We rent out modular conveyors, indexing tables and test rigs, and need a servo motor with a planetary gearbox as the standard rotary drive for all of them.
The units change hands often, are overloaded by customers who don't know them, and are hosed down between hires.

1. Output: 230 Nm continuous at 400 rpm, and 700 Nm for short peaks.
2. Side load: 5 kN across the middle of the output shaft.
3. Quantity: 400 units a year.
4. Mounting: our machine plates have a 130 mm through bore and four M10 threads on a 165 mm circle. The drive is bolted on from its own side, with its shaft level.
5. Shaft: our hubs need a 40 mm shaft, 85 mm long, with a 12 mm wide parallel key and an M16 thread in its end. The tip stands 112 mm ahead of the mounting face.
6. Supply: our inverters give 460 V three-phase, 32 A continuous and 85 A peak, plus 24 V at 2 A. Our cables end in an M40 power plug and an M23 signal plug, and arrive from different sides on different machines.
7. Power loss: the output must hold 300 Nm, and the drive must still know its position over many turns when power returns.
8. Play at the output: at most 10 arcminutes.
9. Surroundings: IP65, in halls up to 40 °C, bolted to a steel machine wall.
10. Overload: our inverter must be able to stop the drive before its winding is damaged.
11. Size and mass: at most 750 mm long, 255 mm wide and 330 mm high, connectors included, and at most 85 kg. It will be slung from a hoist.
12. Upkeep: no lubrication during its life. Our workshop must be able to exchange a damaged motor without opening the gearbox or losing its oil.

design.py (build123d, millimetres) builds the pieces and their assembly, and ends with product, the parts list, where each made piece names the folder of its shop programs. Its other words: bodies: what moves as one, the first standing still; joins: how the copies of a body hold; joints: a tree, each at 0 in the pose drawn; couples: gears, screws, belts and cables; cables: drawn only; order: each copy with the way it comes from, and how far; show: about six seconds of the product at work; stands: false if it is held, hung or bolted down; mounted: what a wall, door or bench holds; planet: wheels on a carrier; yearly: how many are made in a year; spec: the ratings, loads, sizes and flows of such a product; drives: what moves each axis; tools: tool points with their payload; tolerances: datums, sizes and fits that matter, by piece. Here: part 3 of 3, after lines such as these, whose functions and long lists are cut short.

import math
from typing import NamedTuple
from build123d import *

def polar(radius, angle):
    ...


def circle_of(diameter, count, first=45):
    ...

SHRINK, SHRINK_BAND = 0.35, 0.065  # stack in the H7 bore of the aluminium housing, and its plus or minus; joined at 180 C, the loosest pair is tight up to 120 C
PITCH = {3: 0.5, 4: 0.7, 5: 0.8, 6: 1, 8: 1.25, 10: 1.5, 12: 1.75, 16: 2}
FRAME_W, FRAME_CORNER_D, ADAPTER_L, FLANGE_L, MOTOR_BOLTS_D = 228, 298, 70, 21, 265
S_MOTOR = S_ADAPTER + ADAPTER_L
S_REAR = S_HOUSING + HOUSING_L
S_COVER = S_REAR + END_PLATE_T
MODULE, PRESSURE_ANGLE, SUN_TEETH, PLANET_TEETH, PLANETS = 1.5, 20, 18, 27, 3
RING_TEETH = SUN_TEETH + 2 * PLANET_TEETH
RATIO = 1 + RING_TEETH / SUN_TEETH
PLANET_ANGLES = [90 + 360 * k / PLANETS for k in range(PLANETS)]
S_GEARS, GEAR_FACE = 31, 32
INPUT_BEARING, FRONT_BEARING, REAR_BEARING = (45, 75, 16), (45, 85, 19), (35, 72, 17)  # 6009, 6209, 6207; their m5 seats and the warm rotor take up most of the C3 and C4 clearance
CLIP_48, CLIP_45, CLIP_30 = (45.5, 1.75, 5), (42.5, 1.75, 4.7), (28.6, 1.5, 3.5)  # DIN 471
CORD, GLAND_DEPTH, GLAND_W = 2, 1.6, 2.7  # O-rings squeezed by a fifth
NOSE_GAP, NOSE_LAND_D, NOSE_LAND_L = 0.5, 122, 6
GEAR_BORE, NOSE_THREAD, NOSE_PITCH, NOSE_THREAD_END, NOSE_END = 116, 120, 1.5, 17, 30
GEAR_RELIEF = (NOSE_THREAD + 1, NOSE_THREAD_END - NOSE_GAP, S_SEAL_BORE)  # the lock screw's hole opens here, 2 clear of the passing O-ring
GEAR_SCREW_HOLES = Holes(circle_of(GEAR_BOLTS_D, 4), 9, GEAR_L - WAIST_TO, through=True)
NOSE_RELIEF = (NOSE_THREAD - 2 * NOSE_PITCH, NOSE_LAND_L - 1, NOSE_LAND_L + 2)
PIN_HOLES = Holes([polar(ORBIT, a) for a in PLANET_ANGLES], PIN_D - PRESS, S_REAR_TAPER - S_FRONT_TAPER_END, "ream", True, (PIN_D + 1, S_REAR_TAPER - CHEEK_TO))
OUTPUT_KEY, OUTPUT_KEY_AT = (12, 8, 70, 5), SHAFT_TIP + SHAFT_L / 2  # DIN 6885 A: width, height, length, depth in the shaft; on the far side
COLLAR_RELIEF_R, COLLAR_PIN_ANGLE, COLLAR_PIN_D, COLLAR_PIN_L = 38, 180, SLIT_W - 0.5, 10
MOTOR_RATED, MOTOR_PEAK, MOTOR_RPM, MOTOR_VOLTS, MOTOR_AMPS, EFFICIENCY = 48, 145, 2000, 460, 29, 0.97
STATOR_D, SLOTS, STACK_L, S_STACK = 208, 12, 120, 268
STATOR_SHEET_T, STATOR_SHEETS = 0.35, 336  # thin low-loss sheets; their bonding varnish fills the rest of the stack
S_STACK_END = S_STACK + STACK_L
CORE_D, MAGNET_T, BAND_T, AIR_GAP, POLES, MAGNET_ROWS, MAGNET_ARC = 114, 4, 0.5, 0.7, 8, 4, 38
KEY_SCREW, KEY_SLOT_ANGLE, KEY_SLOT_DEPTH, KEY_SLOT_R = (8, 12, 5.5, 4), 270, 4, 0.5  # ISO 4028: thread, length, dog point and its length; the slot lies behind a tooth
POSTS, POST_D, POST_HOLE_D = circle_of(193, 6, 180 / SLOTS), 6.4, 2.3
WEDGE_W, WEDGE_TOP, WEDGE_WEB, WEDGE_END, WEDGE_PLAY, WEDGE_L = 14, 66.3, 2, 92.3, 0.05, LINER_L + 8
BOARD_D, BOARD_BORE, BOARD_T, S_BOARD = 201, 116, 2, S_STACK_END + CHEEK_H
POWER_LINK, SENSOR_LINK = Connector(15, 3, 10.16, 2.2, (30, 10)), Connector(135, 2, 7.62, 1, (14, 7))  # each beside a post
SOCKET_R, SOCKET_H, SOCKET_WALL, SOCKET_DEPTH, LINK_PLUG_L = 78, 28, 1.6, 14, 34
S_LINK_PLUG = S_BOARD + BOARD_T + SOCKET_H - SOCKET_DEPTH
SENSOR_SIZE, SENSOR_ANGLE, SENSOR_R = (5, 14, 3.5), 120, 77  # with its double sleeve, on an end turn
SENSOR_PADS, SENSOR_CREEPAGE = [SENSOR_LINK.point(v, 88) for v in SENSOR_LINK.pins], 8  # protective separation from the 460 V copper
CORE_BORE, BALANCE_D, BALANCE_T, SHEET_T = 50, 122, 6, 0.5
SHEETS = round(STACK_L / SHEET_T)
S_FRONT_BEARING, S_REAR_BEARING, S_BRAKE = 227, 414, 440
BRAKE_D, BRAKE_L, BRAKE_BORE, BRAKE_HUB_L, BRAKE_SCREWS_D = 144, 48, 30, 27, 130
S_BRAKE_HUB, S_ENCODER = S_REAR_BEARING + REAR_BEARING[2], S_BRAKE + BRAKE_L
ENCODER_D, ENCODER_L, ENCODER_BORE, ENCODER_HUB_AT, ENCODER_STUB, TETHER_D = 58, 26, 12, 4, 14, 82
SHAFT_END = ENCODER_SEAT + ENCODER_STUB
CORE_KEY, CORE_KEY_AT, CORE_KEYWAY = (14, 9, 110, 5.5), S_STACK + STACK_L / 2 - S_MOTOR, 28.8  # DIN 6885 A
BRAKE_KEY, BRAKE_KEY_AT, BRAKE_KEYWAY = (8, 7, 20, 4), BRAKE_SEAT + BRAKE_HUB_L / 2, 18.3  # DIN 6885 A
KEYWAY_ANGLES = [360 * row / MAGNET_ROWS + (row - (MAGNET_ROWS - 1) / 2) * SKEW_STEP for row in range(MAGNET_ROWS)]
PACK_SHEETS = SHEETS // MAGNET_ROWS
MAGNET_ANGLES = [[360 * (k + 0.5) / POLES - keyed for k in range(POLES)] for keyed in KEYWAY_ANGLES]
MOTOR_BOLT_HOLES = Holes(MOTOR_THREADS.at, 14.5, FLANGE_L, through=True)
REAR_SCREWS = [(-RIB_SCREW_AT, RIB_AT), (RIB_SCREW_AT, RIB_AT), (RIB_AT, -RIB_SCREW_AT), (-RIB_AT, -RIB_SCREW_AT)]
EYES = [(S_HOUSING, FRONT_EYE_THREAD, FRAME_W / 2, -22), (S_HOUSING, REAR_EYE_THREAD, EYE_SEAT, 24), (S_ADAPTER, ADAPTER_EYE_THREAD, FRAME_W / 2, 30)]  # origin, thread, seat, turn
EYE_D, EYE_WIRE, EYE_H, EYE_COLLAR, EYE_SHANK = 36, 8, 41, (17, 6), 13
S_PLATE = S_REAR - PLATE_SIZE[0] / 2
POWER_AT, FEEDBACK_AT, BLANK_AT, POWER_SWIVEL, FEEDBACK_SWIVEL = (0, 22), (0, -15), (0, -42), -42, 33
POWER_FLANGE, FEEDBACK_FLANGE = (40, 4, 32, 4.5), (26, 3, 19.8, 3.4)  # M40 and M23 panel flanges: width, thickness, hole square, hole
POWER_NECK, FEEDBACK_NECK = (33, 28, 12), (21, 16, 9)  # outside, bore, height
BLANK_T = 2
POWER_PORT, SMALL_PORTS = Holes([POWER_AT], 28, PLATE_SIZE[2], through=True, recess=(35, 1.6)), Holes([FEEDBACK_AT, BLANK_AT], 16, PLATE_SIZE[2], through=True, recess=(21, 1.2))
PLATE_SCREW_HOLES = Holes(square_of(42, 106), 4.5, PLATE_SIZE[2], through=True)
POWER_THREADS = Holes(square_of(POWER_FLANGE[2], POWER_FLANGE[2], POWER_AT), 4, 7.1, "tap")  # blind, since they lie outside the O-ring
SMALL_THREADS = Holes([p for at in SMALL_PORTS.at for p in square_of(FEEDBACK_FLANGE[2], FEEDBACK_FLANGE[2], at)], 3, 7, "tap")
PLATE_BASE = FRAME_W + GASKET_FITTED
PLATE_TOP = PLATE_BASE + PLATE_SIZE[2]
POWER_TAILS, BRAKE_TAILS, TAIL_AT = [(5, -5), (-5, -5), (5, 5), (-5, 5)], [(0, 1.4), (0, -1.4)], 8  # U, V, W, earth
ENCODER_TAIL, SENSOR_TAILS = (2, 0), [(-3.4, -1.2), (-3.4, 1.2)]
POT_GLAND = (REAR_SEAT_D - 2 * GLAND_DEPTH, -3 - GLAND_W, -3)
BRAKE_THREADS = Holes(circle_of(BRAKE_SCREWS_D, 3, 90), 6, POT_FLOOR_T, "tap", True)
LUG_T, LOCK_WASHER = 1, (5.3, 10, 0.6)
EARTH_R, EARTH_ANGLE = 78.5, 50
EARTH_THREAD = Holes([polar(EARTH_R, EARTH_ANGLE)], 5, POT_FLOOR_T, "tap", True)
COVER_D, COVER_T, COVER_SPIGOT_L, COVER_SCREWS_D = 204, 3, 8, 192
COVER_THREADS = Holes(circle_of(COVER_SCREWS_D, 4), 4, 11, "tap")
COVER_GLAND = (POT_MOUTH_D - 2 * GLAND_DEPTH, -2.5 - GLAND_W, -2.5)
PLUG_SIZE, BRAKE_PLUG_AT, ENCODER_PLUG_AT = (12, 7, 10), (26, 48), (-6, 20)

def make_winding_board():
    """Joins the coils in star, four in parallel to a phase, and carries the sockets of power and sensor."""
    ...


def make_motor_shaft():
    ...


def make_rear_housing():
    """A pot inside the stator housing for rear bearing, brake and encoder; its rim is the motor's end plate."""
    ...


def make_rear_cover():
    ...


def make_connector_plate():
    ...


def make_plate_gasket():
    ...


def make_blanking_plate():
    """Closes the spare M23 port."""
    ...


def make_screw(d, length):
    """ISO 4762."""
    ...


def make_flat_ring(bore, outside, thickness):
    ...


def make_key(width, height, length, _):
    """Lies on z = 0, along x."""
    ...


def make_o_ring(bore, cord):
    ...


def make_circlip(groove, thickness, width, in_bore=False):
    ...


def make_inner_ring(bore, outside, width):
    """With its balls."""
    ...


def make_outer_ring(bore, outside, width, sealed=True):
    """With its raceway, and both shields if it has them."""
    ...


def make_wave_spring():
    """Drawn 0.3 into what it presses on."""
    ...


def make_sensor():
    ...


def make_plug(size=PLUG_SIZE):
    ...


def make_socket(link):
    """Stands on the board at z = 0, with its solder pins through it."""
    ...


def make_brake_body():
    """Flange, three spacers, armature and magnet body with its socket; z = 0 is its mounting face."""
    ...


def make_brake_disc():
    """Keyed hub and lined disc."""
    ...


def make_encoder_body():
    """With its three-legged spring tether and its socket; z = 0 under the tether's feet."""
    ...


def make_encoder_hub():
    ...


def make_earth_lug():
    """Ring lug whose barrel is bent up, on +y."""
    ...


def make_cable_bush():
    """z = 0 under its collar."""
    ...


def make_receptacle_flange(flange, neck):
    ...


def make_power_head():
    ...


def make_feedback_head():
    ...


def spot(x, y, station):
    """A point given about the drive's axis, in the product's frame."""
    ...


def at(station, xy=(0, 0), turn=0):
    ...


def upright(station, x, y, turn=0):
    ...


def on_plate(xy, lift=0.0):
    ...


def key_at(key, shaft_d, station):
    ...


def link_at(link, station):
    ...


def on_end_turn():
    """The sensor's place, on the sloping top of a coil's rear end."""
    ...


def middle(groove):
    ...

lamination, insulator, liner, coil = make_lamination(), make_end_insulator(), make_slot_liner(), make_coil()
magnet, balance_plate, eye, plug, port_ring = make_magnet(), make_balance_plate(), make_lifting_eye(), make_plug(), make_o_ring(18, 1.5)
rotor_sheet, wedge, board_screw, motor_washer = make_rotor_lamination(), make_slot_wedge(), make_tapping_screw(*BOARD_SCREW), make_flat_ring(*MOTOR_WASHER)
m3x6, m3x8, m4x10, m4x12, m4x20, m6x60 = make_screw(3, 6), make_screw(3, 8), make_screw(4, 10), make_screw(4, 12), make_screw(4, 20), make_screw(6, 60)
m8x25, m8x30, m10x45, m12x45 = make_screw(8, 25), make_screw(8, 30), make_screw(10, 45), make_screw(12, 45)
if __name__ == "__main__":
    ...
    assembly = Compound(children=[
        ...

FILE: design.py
        *[at(S_STACK + STACK_L / 2, turn=360 * k / SLOTS) * coil for k in range(SLOTS)],  # Stator coil
        *[at(S_STACK + (STACK_L - WEDGE_L) / 2, turn=360 * (k + 0.5) / SLOTS) * wedge for k in range(SLOTS)],  # Slot wedge
        on_end_turn() * make_sensor(),  # Winding sensor-1
        at(S_BOARD) * make_winding_board(),  # Winding board-1
        *[at(S_BOARD + BOARD_T, p) * board_screw for p in POSTS],  # Board screw
        link_at(POWER_LINK, S_BOARD + BOARD_T) * make_socket(POWER_LINK),  # Phase socket-1
        link_at(SENSOR_LINK, S_BOARD + BOARD_T) * make_socket(SENSOR_LINK),  # Sensor socket-1
        link_at(POWER_LINK, S_LINK_PLUG) * make_plug((*POWER_LINK.plug, LINK_PLUG_L)),  # Phase plug-1
        link_at(SENSOR_LINK, S_LINK_PLUG) * make_plug((*SENSOR_LINK.plug, LINK_PLUG_L)),  # Sensor plug-1
        at(S_MOTOR) * make_motor_shaft(),  # Motor shaft-1
        key_at(CORE_KEY, CORE_BORE, S_MOTOR + CORE_KEY_AT) * make_key(*CORE_KEY),  # Core key-1
        *[at(S_STACK + k * SHEET_T, turn=-KEYWAY_ANGLES[k // PACK_SHEETS]) * rotor_sheet for k in range(SHEETS)],  # Rotor lamination
        *[at(s) * balance_plate for s in (S_STACK - BALANCE_T, S_STACK_END)],  # Balance plate
        *[at(S_STACK + 0.05 + row * STACK_L / MAGNET_ROWS, turn=a - MAGNET_ARC / 2) * magnet for row, angles in enumerate(MAGNET_ANGLES) for a in angles],  # Magnet
        at(S_STACK) * make_flat_ring(CORE_D + 2 * MAGNET_T, CORE_D + 2 * (MAGNET_T + BAND_T), STACK_L),  # Rotor band-1
        at(S_REAR_BEARING) * make_inner_ring(*REAR_BEARING),  # Rear bearing inner-1
        at(S_REAR_BEARING) * make_outer_ring(*REAR_BEARING),  # Rear bearing outer-1
        at(S_BRAKE_HUB - 0.15) * make_wave_spring(),  # Wave spring-1
        at(S_REAR) * make_rear_housing(),  # Rear housing-1
        at(S_REAR + middle(POT_GLAND)) * make_o_ring(200.5, CORD),  # Rear O-ring-1
        *[at(S_COVER, p) * m8x25 for p in REAR_SCREWS],  # Rear housing screw
        at(S_BRAKE) * make_brake_body(),  # Brake body-1
        at(S_BRAKE) * make_brake_disc(),  # Brake disc-1
        key_at(BRAKE_KEY, BRAKE_BORE, S_MOTOR + BRAKE_KEY_AT) * make_key(*BRAKE_KEY),  # Brake key-1
        at(S_BRAKE_HUB + BRAKE_HUB_L) * make_circlip(*CLIP_30),  # Brake circlip-1
        *[at(S_ENCODER, p) * m6x60 for p in BRAKE_THREADS.at],  # Brake screw
        at(S_ENCODER) * make_encoder_body(),  # Encoder body-1
        at(S_ENCODER) * make_encoder_hub(),  # Encoder hub-1
        at(S_MOTOR + SHAFT_END + 4) * m4x12,  # Encoder screw-1
        *[at(S_ENCODER + 0.6, p) * m3x6 for p in circle_of(TETHER_D, 3, 30)],  # Tether screw
        at(S_ENCODER - 4, BRAKE_PLUG_AT) * plug,  # Brake plug-1
        at(S_ENCODER + ENCODER_L - 5, ENCODER_PLUG_AT) * plug,  # Encoder plug-1

        at(S_BRAKE, EARTH_THREAD.at[0], EARTH_ANGLE + 3) * make_earth_lug(),  # Earth lug-1
        at(S_BRAKE + LUG_T, EARTH_THREAD.at[0]) * make_flat_ring(*LOCK_WASHER),  # Earth lock washer-1
        at(S_BRAKE + LUG_T + LOCK_WASHER[2], EARTH_THREAD.at[0]) * make_screw(5, 10),  # Earth screw-1
        at(S_COVER) * make_rear_cover(),  # Rear cover-1
        at(S_COVER + middle(COVER_GLAND)) * make_o_ring(178.5, CORD),  # Cover O-ring-1
        *[at(S_COVER + COVER_T, p) * m4x12 for p in COVER_THREADS.at],  # Cover screw
        Location((S_PLATE, 0, FRAME_W)) * make_plate_gasket(),  # Plate gasket-1
        Location((S_PLATE, 0, PLATE_BASE)) * make_connector_plate(),  # Connector plate-1
        on_plate(FEEDBACK_AT, -SMALL_PORTS.recess[1]) * make_cable_bush(),  # Cable bush-1
        *[on_plate(p) * m4x20 for p in PLATE_SCREW_HOLES.at],  # Plate screw
        on_plate(POWER_AT, -POWER_PORT.recess[1] / 2) * make_o_ring(31, CORD),  # Power O-ring-1
        *[on_plate(p, -SMALL_PORTS.recess[1] / 2) * port_ring for p in SMALL_PORTS.at],  # Port O-ring
        on_plate(POWER_AT) * make_receptacle_flange(POWER_FLANGE, POWER_NECK),  # Power flange-1
        on_plate(POWER_AT) * make_power_head(),  # Power receptacle-1
        on_plate(FEEDBACK_AT) * make_receptacle_flange(FEEDBACK_FLANGE, FEEDBACK_NECK),  # Feedback flange-1
        on_plate(FEEDBACK_AT) * make_feedback_head(),  # Feedback receptacle-1
        on_plate(BLANK_AT) * make_blanking_plate(),  # Blanking plate-1
        *[on_plate(p, POWER_FLANGE[1]) * m4x10 for p in POWER_THREADS.at],  # Power flange screw
        *[on_plate(p, FEEDBACK_FLANGE[1] if k < 4 else BLANK_T) * m3x8 for k, p in enumerate(SMALL_THREADS.at)],  # Port screw
        *[upright(s + h.at[0][1], h.at[0][0], seat, turn) * eye for s, h, seat, turn in EYES],  # Lifting eye
    ])


def copies(name, count, first=1):
    return [f"{name}-{k}" for k in range(first, first + count)]


def thread(d, pitch, start, end, male=True, xy=(0, 0)):
    return {"male": male, "d": d, "pitch": pitch, "from": [*xy, start], "to": [*xy, end]}


def made(name, material, finish, **more):
    return {name: {"folder": name.lower().replace(" ", "_"), "material": material, "finish": finish, **more}}


def bought(names, what, **more):
    return {name: {"bought": what, **more} for name in names.split(", ")}


def put(names, way=None, travel=0, **more):
    return {"put": [names] if isinstance(names, str) else names, **({"from": way, "travel": travel} if way else {}), **more}


def outward(angle):
    return [0, *polar(1, angle)]


def to_tail(centre, tail):
    return ["frame", [S_PLATE + centre[0] + tail[0], centre[1] + tail[1], PLATE_TOP + TAIL_AT], UP]


def via(xy, station, way):
    return ["frame", spot(*xy, station), way]


def lead(d, colour, *points):
    return {"d": d, "finish": f"{colour} plastic", "through": list(points)}


FRONT, REAR, UP, FAR = [-1, 0, 0], [1, 0, 0], [0, 0, 1], [0, 1, 0]
GREY, BLACK = "#6f6b64 paint", "#484541 paint"
STEEL = {"material": "steel", "finish": "steel"}
CLIP = {"material": "spring steel", "finish": "blackened steel", "flexible": True}
DARK = {"finish": "blackened steel"}
ZINC = {"material": "zinc", "finish": "#8f8874 paint"}
SHEET_COPIES, CORE_COPIES, MAGNET_COPIES = copies("Stator lamination", STATOR_SHEETS), copies("Rotor lamination", SHEETS), copies("Magnet", POLES * MAGNET_ROWS)
S_PLUG_END, S_SENSOR_LEADS = S_LINK_PLUG + LINK_PLUG_L, S_STACK_END + 15.5
S_BOW, PHASE_BOWS = S_ENCODER + 23, [((49, 25), 175), ((49, 40), 165), ((50, 60), 135)]  # slack of the phase leads behind the brake: place, heading

product = {
    "name": "Servo gearmotor with 5:1 planetary gearhead",
    "yearly": 400,
    "pieces": {
        **made("Gear housing", "alloy steel 42CrMo4", GREY, threads=[thread(NOSE_THREAD, NOSE_PITCH, NOSE_LAND_L, GEAR_RELIEF[1], False)]),
        **made("Nose", "steel C45", "steel", threads=[thread(NOSE_THREAD, NOSE_PITCH, NOSE_RELIEF[2], NOSE_THREAD_END)]),
        **made("Output carrier", "alloy steel 42CrMo4", "steel"),
        **made("Planet", "case-hardening steel 16MnCr5", "steel"),
        **made("Planet pin", "bearing steel 100Cr6", "steel"),
        **made("Needle spacer", "bearing steel 100Cr6", "steel"),
        **made("Sun pinion", "case-hardening steel 16MnCr5", "steel"),
        **made("Clamp collar", "steel C45", "blackened steel"),
        **made("Input block", "aluminium 6061-T6", GREY),
        **made("Adapter", "aluminium 6061-T6", GREY),
        **made("Label plate", "aluminium 5052-H32", "aluminium"),
        **made("Motor flange", "aluminium A356", "aluminium"),
        **made("Stator housing", "aluminium 6063-T6", BLACK),
        **made("Stator lamination", "electrical steel M270-35A", "steel"),
        **made("End insulator", "PPS-GF40", "#b89a6a plastic"),
        **made("Slot liner", "PPSU", "#d9b26a plastic", flexible=True),
        **made("Slot wedge", "PPSU", "#c98a2b plastic"),
        **made("Winding board", "FR4", "green plastic"),
        **made("Motor shaft", "steel C45", "steel"),
        **made("Rotor lamination", "electrical steel M400-50A", "steel"),
        **made("Balance plate", "aluminium 6061-T6", "aluminium"),
        **made("Rear housing", "aluminium A356", BLACK, inside="aluminium"),
        **made("Rear cover", "aluminium 6061-T6", BLACK),
        **made("Connector plate", "aluminium 6061-T6", BLACK),
        **made("Plate gasket", "rubber NBR", "black rubber"),
        **made("Blanking plate", "aluminium 5052-H32", BLACK),
        **bought("Output bearing cone", "tapered roller bearing 32010, 50 x 80 x 20", **STEEL, grams=250),
        **bought("Output bearing cup", "tapered roller bearing 32010, 50 x 80 x 20", **STEEL, grams=130),
        **bought("Input bearing inner, Input bearing outer", "ball bearing 6009 C3, open, 45 x 75 x 16", **STEEL, grams=120),
        **bought("Front bearing inner, Front bearing outer", "ball bearing 6209-2Z C4, 45 x 85 x 19, high-temperature grease", **STEEL, grams=210),
        **bought("Rear bearing inner, Rear bearing outer", "ball bearing 6207-2Z C4, 35 x 72 x 17, high-temperature grease", **STEEL, grams=145),
        **bought("Needle cage", "needle roller bearing cage K16 x 22 x 12", **STEEL, grams=10),
        **bought("Thrust washer", "hardened thrust washer AS1629, 16 x 29 x 1", **STEEL, grams=4),
        **bought("Wave spring", "bearing preload wave spring 61 x 71, 400 N at 3", **CLIP, grams=5),
        **bought("Shaft circlip", "circlip DIN 471 45 x 1.75", **CLIP, grams=8),
        **bought("Collar circlip", "circlip DIN 471 48 x 1.75", **CLIP, grams=8),
        **bought("Brake circlip", "circlip DIN 471 30 x 1.5", **CLIP, grams=3),
        **bought("Input retaining ring", "circlip DIN 472 75 x 2.5", **CLIP, grams=19),
        **bought("Front retaining ring", "circlip for bores, light series JL 85 x 2", **CLIP, grams=17),
        **bought("Output key", "parallel key DIN 6885 A 12 x 8 x 70", **STEEL, grams=51),
        **bought("Core key", "parallel key DIN 6885 A 14 x 9 x 110", **STEEL, grams=105),
        **bought("Brake key", "parallel key DIN 6885 A 8 x 7 x 20", **STEEL, grams=8),
        **bought("Output seal", "radial shaft seal 45 x 65 x 8, double lip", material="rubber FKM", finish="black rubber", grams=22),
        **bought("Input seal", "radial shaft seal 55 x 80 x 8, double lip", material="rubber FKM", finish="black rubber", grams=32),
        **bought("Motor seal", "radial shaft seal 45 x 62 x 7, double lip", material="rubber FKM", finish="black rubber", grams=16),
        **bought("Nose O-ring, Block O-ring", "ORING 112.5x2"), **bought("Input O-ring", "ORING 74.5x2"),
        **bought("Flange O-ring", "ORING 205.5x2"), **bought("Rear O-ring", "ORING 200.5x2"), **bought("Cover O-ring", "ORING 178.5x2"),
        **bought("Power O-ring", "ORING 31x2"), **bought("Port O-ring", "ORING 18x1.5"),
        **bought("Stator coil", "enamelled copper wire 1.4, grade 2, class 200: winding of 90 turns, 460 V 7.3 A", material="copper", finish="copper", grams=400),
        **bought("Magnet", "neodymium magnet segment N38UH, 38 deg x 4 x 30", material="neodymium", finish="nickel", grams=35),
        **bought("Rotor band", "resin-impregnated glass banding tape 0.5", material="glass fibre", finish="#cdbf8a plastic", grams=42),
        **bought("Winding sensor", "PT1000 winding temperature sensor in a double sleeve, reinforced insulation tested at 4 kV", material="ceramic", finish="white plastic", grams=1),
        **bought("Brake body", "spring-applied holding brake 70 N m, 24 V 40 W", material="steel", finish="zinc steel", grams=4100,
                 threads=[thread(3, PITCH[3], BRAKE_L, BRAKE_L - 8, False, p) for p in circle_of(TETHER_D, 3, 30)]),
        **bought("Brake disc", "spring-applied holding brake 70 N m, 24 V 40 W", material="steel", finish="blackened steel", grams=450),
        **bought("Encoder body", "multi-turn sine/cosine encoder, 1024 periods, 8 V 80 mA", material="aluminium", finish="black plastic", grams=150),
        **bought("Encoder hub", "multi-turn sine/cosine encoder, 1024 periods, 8 V 80 mA", **STEEL, grams=40),
        **bought("Phase socket", "keyed board socket, 3 poles, pitch 10.16, 1000 V 76 A", material="PPS-GF40", finish="black plastic", grams=18),
        **bought("Phase plug", "keyed crimp plug, 3 poles, pitch 10.16, 1000 V 76 A", material="PPS-GF40", finish="black plastic", grams=20),
        **bought("Sensor socket", "keyed board socket, 2 poles, pitch 7.62, 630 V 2 A", material="PPS-GF40", finish="black plastic", grams=5),
        **bought("Sensor plug", "keyed crimp plug, 2 poles, pitch 7.62, 630 V 2 A", material="PPS-GF40", finish="black plastic", grams=4),
        **bought("Brake plug", "keyed crimp plug, 2 poles, 5 A", material="PPS-GF40", finish="white plastic", grams=1),
        **bought("Encoder plug", "keyed crimp plug, 8 poles, 1 A", material="PPS-GF40", finish="white plastic", grams=1),
        **bought("Earth lug", "ring terminal M5 for 6 mm2, bent 90 deg", material="copper", finish="tin", grams=3),
        **bought("Earth lock washer", "toothed lock washer DIN 6798 A M5", material="spring steel", finish="zinc steel", grams=0.3),
        **bought("Cable bush", "flanged nylon bush 14 x 16 x 11", material="PA6", finish="white plastic", grams=0.4),
        **bought("Power flange", "panel flange 40 x 40 for a swivelling M40 receptacle", **ZINC, grams=35),
        **bought("Power receptacle", "M40 angled power receptacle, 3 + PE + 2 poles, 630 V 75 A", **ZINC, grams=280),
        **bought("Feedback flange", "panel flange 26 x 26 for a swivelling M23 receptacle", **ZINC, grams=14),
        **bought("Feedback receptacle", "M23 angled signal receptacle, 17 poles, 125 V 3.6 A", **ZINC, grams=80),
        **bought("Lifting eye", "shoulder eye bolt M8 x 13, ring 36", material="steel", finish="#6e4f3f paint", grams=55, threads=[thread(8, PITCH[8], 0, -EYE_SHANK)]),
        **bought("Access plug", "screw plug DIN 908 M22 x 1.5", material="brass", finish="brass", grams=50, threads=[thread(22, 1.5, 0, -12)]),
        **bought("Access ring", "sealing ring DIN 7603 A 22 x 27 x 1.5", material="copper", finish="copper", grams=2.4),
        **bought("Fill plug", "screw plug DIN 908 M10 x 1", material="steel", finish="zinc steel", grams=7, threads=[thread(10, 1, 0, -8)]),
        **bought("Fill ring", "sealing ring DIN 7603 A 10 x 14 x 1", material="copper", finish="copper", grams=0.6),
        **bought("Stator key screw", "dog point set screw ISO 4028 M8 x 12", material="steel", **DARK, grams=3, threads=[thread(KEY_SCREW[0], PITCH[8], 0, KEY_SCREW[3] - KEY_SCREW[1])]),
        **bought("Collar pin", "ISO2338 2.5x10"),
        **bought("Board screw", "TAPPING 2.9x9.5"),
        **bought("Motor washer", "ISO7089 M12", **DARK),
        **bought("Dowel", "ISO2338 6x16"),
        **bought("Nose lock screw", "ISO4026 M5x12", **DARK),
        **bought("Gear housing screw, Rear housing screw", "ISO4762 M8x25", **DARK),
        **bought("Flange screw", "ISO4762 M8x30", **DARK),
        **bought("Clamp screw", "ISO4762 M12x30", **DARK),
        **bought("Adapter screw", "ISO4762 M10x45", **DARK),
        **bought("Motor screw", "ISO4762 M12x45", **DARK),
        **bought("Brake screw", "ISO4762 M6x60"),
        **bought("Earth screw", "ISO4762 M5x10"),
        **bought("Plate screw", "ISO4762 M4x20", **DARK),
        **bought("Encoder screw, Cover screw", "ISO4762 M4x12"),
        **bought("Power flange screw", "ISO4762 M4x10"),
        **bought("Port screw", "ISO4762 M3x8", **DARK),
        **bought("Tether screw", "ISO4762 M3x6"),
    },
    # Balls, rollers and needle cages travel at speeds of their own; each is listed with the ring or pin that it runs on
    "bodies": {
        "frame": ["Gear housing-1"],
        "output": ["Output carrier-1", "Output key-1", *copies("Output bearing cone", 2), *copies("Planet pin", PLANETS), *copies("Needle cage", 2 * PLANETS),
                   *copies("Needle spacer", PLANETS), *copies("Thrust washer", 2 * PLANETS)],
        **{f"planet {k}": [f"Planet-{k}"] for k in range(1, PLANETS + 1)},
        "rotor": ["Motor shaft-1", "Core key-1", *CORE_COPIES, *copies("Balance plate", 2), *MAGNET_COPIES, "Rotor band-1", "Front bearing inner-1", "Rear bearing inner-1",
                  *copies("Shaft circlip", 2), "Brake disc-1", "Brake key-1", "Brake circlip-1", "Encoder hub-1", "Encoder screw-1",
                  "Sun pinion-1", "Input bearing inner-1", "Clamp collar-1", "Clamp screw-1", "Collar pin-1", "Collar circlip-1"],
    },
    # All screws go in with medium threadlocker, except the clamp screw, which is oiled.
    # Keys are tight in P9 keyways, and the housings' dowels are m6 in H7 holes, but both are drawn size on size
    "joins": [
        ["Output seal-1", "Nose-1", "press"], ["Output bearing cup-1", "Nose-1", "press"], ["Output bearing cup-2", "Input block-1", "press"],
        *[[c, "Output carrier-1", "press"] for c in (*copies("Output bearing cone", 2), *copies("Planet pin", PLANETS), "Output key-1")],
        ["Label plate-1", "Input block-1", "glue"],
        ["Dowel-1", "Input block-1", "press"], ["Dowel-2", "Input block-1", "press"], ["Dowel-3", "Stator housing-1", "press"], ["Dowel-4", "Stator housing-1", "press"],
        ["Input bearing inner-1", "Sun pinion-1", "press"], ["Input seal-1", "Input block-1", "press"], ["Collar pin-1", "Clamp collar-1", "press"],
        ["Clamp collar-1", "Sun pinion-1", "clamp"], ["Sun pinion-1", "Motor shaft-1", "clamp"],
        ["Motor seal-1", "Motor flange-1", "press"],
        *[[c, "Motor shaft-1", "press"] for c in ("Front bearing inner-1", "Rear bearing inner-1", *CORE_COPIES, *copies("Balance plate", 2), "Core key-1", "Brake key-1")],
        # Each magnet is bonded to all the sheets of its pack, and listed with the middle one
        *[[c, CORE_COPIES[k // POLES * PACK_SHEETS + PACK_SHEETS // 2], "glue"] for k, c in enumerate(MAGNET_COPIES)], *[["Rotor band-1", c, "tie"] for c in MAGNET_COPIES],
        # The laminations are bonded by their varnish; class H resin sets insulators, liners, coils and wedges.
        *[[a, b, "glue"] for a, b in zip(CORE_COPIES, CORE_COPIES[1:])],
        *[[a, b, "glue"] for a, b in zip(["End insulator-1", *SHEET_COPIES], [*SHEET_COPIES, "End insulator-2"])],
        *[[c, "Stator housing-1", "press"] for c in SHEET_COPIES],
        *[[c, "End insulator-1", "glue"] for c in copies("Slot liner", SLOTS)],
        *[[a, b, "glue"] for name in ("Stator coil", "Slot wedge") for a, b in zip(copies(name, SLOTS), copies("Slot liner", SLOTS))],
        *[[c, "Winding board-1", "solder"] for c in (*copies("Stator coil", SLOTS), "Phase socket-1", "Sensor socket-1")],
        ["Winding sensor-1", f"Stator coil-{SENSOR_ANGLE * SLOTS // 360 + 1}", "glue"],
        # The plugs latch in their sockets, and each receptacle swivels stiffly on a sealed ring in its flange
        ["Phase plug-1", "Phase socket-1", "press"], ["Sensor plug-1", "Sensor socket-1", "press"],
        ["Brake plug-1", "Brake body-1", "press"], ["Encoder plug-1", "Encoder body-1", "press"],
        ["Power receptacle-1", "Power flange-1", "press"], ["Feedback receptacle-1", "Feedback flange-1", "press"],
    ],
    "tolerances": {"Stator lamination": {"features": [{"at": [0, (STATOR_D + SHRINK) / 2, STATOR_SHEET_T / 2], "size": [-SHRINK_BAND, SHRINK_BAND]}]}},
    "joints": [
        {"name": "output", "type": "hinge", "on": "frame", "moves": "output", "at": spot(0, 0, 0), "axis": REAR},
        {"name": "rotor", "type": "hinge", "on": "frame", "moves": "rotor", "at": spot(0, 0, S_STACK), "axis": REAR},
        *[{"name": f"planet {k}", "type": "hinge", "on": "output", "moves": f"planet {k}", "at": spot(*p, S_GEARS + GEAR_FACE / 2), "axis": REAR} for k, p in enumerate(PIN_HOLES.at, 1)],
    ],
    "couples": [
        {"follows": "rotor", "drive": "output", "ratio": RATIO, "between": ["Sun pinion-1", "Planet-1"], "planet": True},
        *[{"follows": f"planet {k}", "drive": "output", "ratio": -RING_TEETH / PLANET_TEETH, "between": [f"Planet-{k}", "Gear housing-1"], "planet": True} for k in range(1, PLANETS + 1)],
    ],
    "drives": [{"joint": "output", "by": ["Stator coil-1", "Magnet-1"], "rated": round(MOTOR_RATED * RATIO * EFFICIENCY), "peak": round(MOTOR_PEAK * RATIO * EFFICIENCY),
                "speed": MOTOR_RPM * 6 / RATIO, "brake": True}],
    "tools": [{"on": "Output carrier-1", "at": spot(0, 0, OUTPUT_KEY_AT), "payload_kg": 500}],
    # Supply, all from the outside drive, which holds the fuses, and whose stop circuit takes away torque and brake supply:
    #   460 V three-phase, 22 A rated, 29 A at stall, 74 A peak: M40 U, V, W -> three 6 mm2 leads -> phase plug -> winding board -> 4 coils a phase -> star plane
    #   earth: M40 PE -> 6 mm2 lead -> lug and screw of its own in the rear housing
    #   24 V, 1.7 A: M40 + and - -> two 0.75 mm2 leads -> brake plug
    #   8 V, 80 mA, sine, cosine and data: M23 -> shielded 8-core cable -> encoder plug
    #   winding temperature: M23 -> two 0.25 mm2 leads -> sensor plug -> an island on the board -> two double-insulated leads -> PT1000
    # The receptacles come with their leads, insulated for 180 C, which end in bare crimped contacts. These pass the ports, and are then
    # latched into the plugs' housings at the open rear end. The leads bow round behind the brake, so each plug can be drawn with the plate on.
    "cables": [
        *[lead(4.6, colour, via(POWER_LINK.point(v, SOCKET_R), S_PLUG_END, REAR), via(POWER_LINK.point(v, SOCKET_R), S_PLUG_END + 16, REAR),
               via(bow, S_BOW, outward(way)), via((POWER_AT[1] + tail[1], 106), S_PLATE + tail[0], UP), to_tail(POWER_AT, tail))
          for colour, v, (bow, way), tail in zip(("brown", "black", "grey"), POWER_LINK.pins, PHASE_BOWS, POWER_TAILS)],
        lead(4.6, "green", via(polar(EARTH_R, EARTH_ANGLE + 7), S_BRAKE + 10, REAR), via(polar(EARTH_R, EARTH_ANGLE + 7), S_BRAKE + 21, REAR),
             via((POWER_AT[1] + POWER_TAILS[3][1], 106), S_PLATE + POWER_TAILS[3][0], UP), to_tail(POWER_AT, POWER_TAILS[3])),
        *[lead(1.8, colour, via((BRAKE_PLUG_AT[0] + 2 * tail[1], BRAKE_PLUG_AT[1] + PLUG_SIZE[1] / 2), S_ENCODER + 4, UP), to_tail(POWER_AT, tail))
          for colour, tail in zip(("red", "blue"), BRAKE_TAILS)],
        lead(4.5, "orange", via((ENCODER_PLUG_AT[0], ENCODER_PLUG_AT[1] + PLUG_SIZE[1] / 2), S_ENCODER + ENCODER_L + 2.5, UP), via((ENCODER_PLUG_AT[0], 34), S_ENCODER + ENCODER_L + 2.5, UP),
             via((FEEDBACK_AT[1], 92), S_PLATE + ENCODER_TAIL[0], UP), to_tail(FEEDBACK_AT, ENCODER_TAIL)),
        *[lead(1.1, "white", via(SENSOR_LINK.point(v, SOCKET_R), S_PLUG_END, REAR), via(SENSOR_LINK.point(v, SOCKET_R), S_ENCODER, REAR),
               via((FEEDBACK_AT[1] + tail[1], 92), S_PLATE + tail[0], UP), to_tail(FEEDBACK_AT, tail))
          for v, tail in zip(SENSOR_LINK.pins, SENSOR_TAILS)],
        *[lead(1.3, "white", via(polar(SENSOR_R + side, SENSOR_ANGLE + 5.3), S_SENSOR_LEADS, outward(SENSOR_ANGLE + 90)), via(pad, S_BOARD, REAR))
          for side, pad in zip((1.2, -1.2), SENSOR_PADS)],
    ],
    "order": [
        put("Gear housing-1"),
        {"group": "nose", "steps": [put("Nose-1"), put("Output bearing cup-1", REAR, 40), put("Nose O-ring-1", REAR, 10)]},
        put("@nose", FRONT, 38),  # left one turn slack until the block is on
        {"group": "carrier", "steps": [
            put("Output carrier-1"),
            *[step for k, a in enumerate(PLANET_ANGLES, 1) for step in (
                {"group": f"planet set {k}", "steps": [put(f"Planet-{k}"), put(f"Needle spacer-{k}", REAR, 25), put(f"Needle cage-{2 * k - 1}", FRONT, 18), put(f"Needle cage-{2 * k}", REAR, 18),
                                                       put(f"Thrust washer-{2 * k - 1}", FRONT, 5), put(f"Thrust washer-{2 * k}", REAR, 5)]},
                put(f"@planet set {k}", outward(a), 45), put(f"Planet pin-{k}", REAR, 80))],
            # Tapered bearings come apart: the cones go on the carrier, the cups into nose and block, so no press force passes the rollers.
            put("Output bearing cone-1", FRONT, 135), put("Output bearing cone-2", REAR, 25)]},
        put("@carrier", REAR, 200),
        put("Output seal-1", FRONT, 100),
        put("Output key-1", FAR, 15),
        {"group": "block", "steps": [put("Input block-1"), put("Output bearing cup-2", FRONT, 35), put("Dowel-1", FRONT, 25), put("Dowel-2", REAR, 20),
                                     put("Block O-ring-1", FRONT, 15), put("Input O-ring-1", REAR, 45), put("Label plate-1", UP, 10)]},
        put("@block", REAR, 35),
        *[put(c, path=[[-27, 0, 0], [0, 0.4 * x, 0.4 * y]]) for c, (x, y) in zip(copies("Gear housing screw", 4), GEAR_SCREW_HOLES.at)],
        put("Nose lock screw-1", UP, 20),  # after the nose is turned in to set the bearings
        {"group": "sun", "steps": [put("Sun pinion-1"), put(["Input bearing inner-1", "Input bearing outer-1"], FRONT, 100), put("Shaft circlip-1", FRONT, 85)]},
        put("@sun", REAR, 125),
        put("Input retaining ring-1", REAR, 65), put("Input seal-1", REAR, 60),
        put("Fill ring-1", FAR, 10), put("Fill plug-1", FAR, 20),  # after the oil
        {"group": "collar", "steps": [put("Clamp collar-1"), put("Collar pin-1", outward(COLLAR_PIN_ANGLE), 40), put("Clamp screw-1", UP, 70)]},
        put("@collar", REAR, 40), put("Collar circlip-1", REAR, 10),
        put("Adapter-1", REAR, 40),  # on flange sealant, as is the motor behind it
        put(copies("Adapter screw", 4), REAR, 100),
        {"group": "motor", "steps": [
            put("Stator housing-1"), put("Stator key screw-1", outward(KEY_SLOT_ANGLE), 20),
            {"group": "stator", "steps": [
                put(SHEET_COPIES[0]), *[put(c, REAR, 2) for c in SHEET_COPIES[1:]],
                put("End insulator-1", FRONT, 8), put("End insulator-2", REAR, 8),
                put(copies("Slot liner", SLOTS), REAR, 150),
                put(copies("Stator coil", SLOTS), in_place="wound"),  # each is drawn as one solid, not turn by turn
                put(copies("Slot wedge", SLOTS), REAR, 160),
                put("Winding sensor-1", REAR, 20),
                {"group": "board", "steps": [put("Winding board-1"), put(["Phase socket-1", "Sensor socket-1"], REAR, 10)]},
                put("@board", REAR, 10), put(copies("Board screw", len(POSTS)), REAR, 40)]},
            put("@stator", FRONT, 210),
            put("Dowel-3", FRONT, 20), put("Dowel-4", REAR, 20),
            {"group": "rotor", "steps": [
                put("Motor shaft-1"), put("Balance plate-1", REAR, 250), put("Core key-1", FAR, 15),
                {"group": "core", "steps": [put(CORE_COPIES[0]), *[put(c, REAR, 2) for c in CORE_COPIES[1:]]]},
                put("@core", REAR, 245), put("Balance plate-2", REAR, 125),
                *[put(c, outward(MAGNET_ANGLES[k // POLES][k % POLES]), 10) for k, c in enumerate(MAGNET_COPIES)],
                put("Rotor band-1", in_place="wound"),
                put(["Rear bearing inner-1", "Rear bearing outer-1"], REAR, 100), put("Brake key-1", FAR, 15),
                {"group": "flange", "steps": [put("Motor flange-1"), put(["Front bearing inner-1", "Front bearing outer-1"], REAR, 35), put("Front retaining ring-1", REAR, 15), put("Flange O-ring-1", REAR, 20)]},
                put("@flange", FRONT, 125), put("Shaft circlip-2", FRONT, 100), put("Motor seal-1", FRONT, 95)]},
            put("@rotor", FRONT, 280),
            put(copies("Flange screw", 8), FRONT, 50),
            put("Wave spring-1", REAR, 100),
            {"group": "rear", "steps": [put("Rear housing-1"), put("Rear O-ring-1", FRONT, 110)]},
            put("@rear", REAR, 120),
            put(copies("Rear housing screw", 4), REAR, 35),
            put("Plate gasket-1", UP, 10), put("Connector plate-1", UP, 15), put("Cable bush-1", UP, 15), put(copies("Plate screw", 4), UP, 30),
            put(["Power O-ring-1", *copies("Port O-ring", 2)], UP, 10),
            put(["Power flange-1", "Feedback flange-1", "Blanking plate-1"], UP, 15),
            put([*copies("Power flange screw", 4), *copies("Port screw", 8)], UP, 25),
            put("Feedback receptacle-1", UP, 20), put("Power receptacle-1", UP, 45),  # leads first, without their plugs
            put(["Phase plug-1", "Sensor plug-1"], REAR, 110), put("Earth lug-1", REAR, 95), put("Earth lock washer-1", REAR, 95), put("Earth screw-1", REAR, 105),
            put(["Brake body-1", "Brake disc-1"], REAR, 105), put(copies("Brake screw", 3), REAR, 105), put("Brake circlip-1", REAR, 75),
            put(["Encoder body-1", "Encoder hub-1"], REAR, 45), put("Encoder screw-1", REAR, 35), put(copies("Tether screw", 3), REAR, 50),
            put(["Brake plug-1", "Encoder plug-1"], REAR, 50),
            {"group": "cover", "steps": [put("Rear cover-1"), put("Cover O-ring-1", FRONT, 10)]},
            put("@cover", REAR, 15), put(copies("Cover screw", 4), REAR, 20),
            put(copies("Lifting eye", 2), UP, 60)]},
        put("@motor", REAR, 90),
        *[put(c, path=[[travel, 0, 0], [0, 0.4 * x, 0.4 * y]]) for name, travel in (("Motor washer", 10), ("Motor screw", 50))
          for c, (x, y) in zip(copies(name, 4), MOTOR_BOLT_HOLES.at)],  # in from the open corners, since the rear eye stands behind one of them
        put("Access ring-1", UP, 10), put("Access plug-1", UP, 20),  # after the clamp screw is tightened through its hole
        put("Lifting eye-3", UP, 60),  # in the adapter: carries the gearbox end when the whole drive is slung
    ],
    "show": [{"move": {"output": 180}, "seconds": 1.5}, {"move": {"output": -90}, "seconds": 1.5}, {"move": {"output": 720}, "seconds": 3, "steady": True}],
    "stands": False,
    "mounted": ["Gear housing-1"],
    "spec": {
        "size": [646, FRAME_W, 297],
        "grams": 75000,
        "volts": MOTOR_VOLTS, "watts": 10000, "ip": 65,  # from the drive's inverter, not from the mains; watts at the motor's shaft
        "mates": [["Gear housing-1", "PCD 165"]],
        "loads": [{"joint": "output", "newton_metres": 700}, {"on": "Output carrier-1", "newtons": 5000, "way": [0, 0, -1], "at": spot(0, 0, OUTPUT_KEY_AT)}],
    },
}
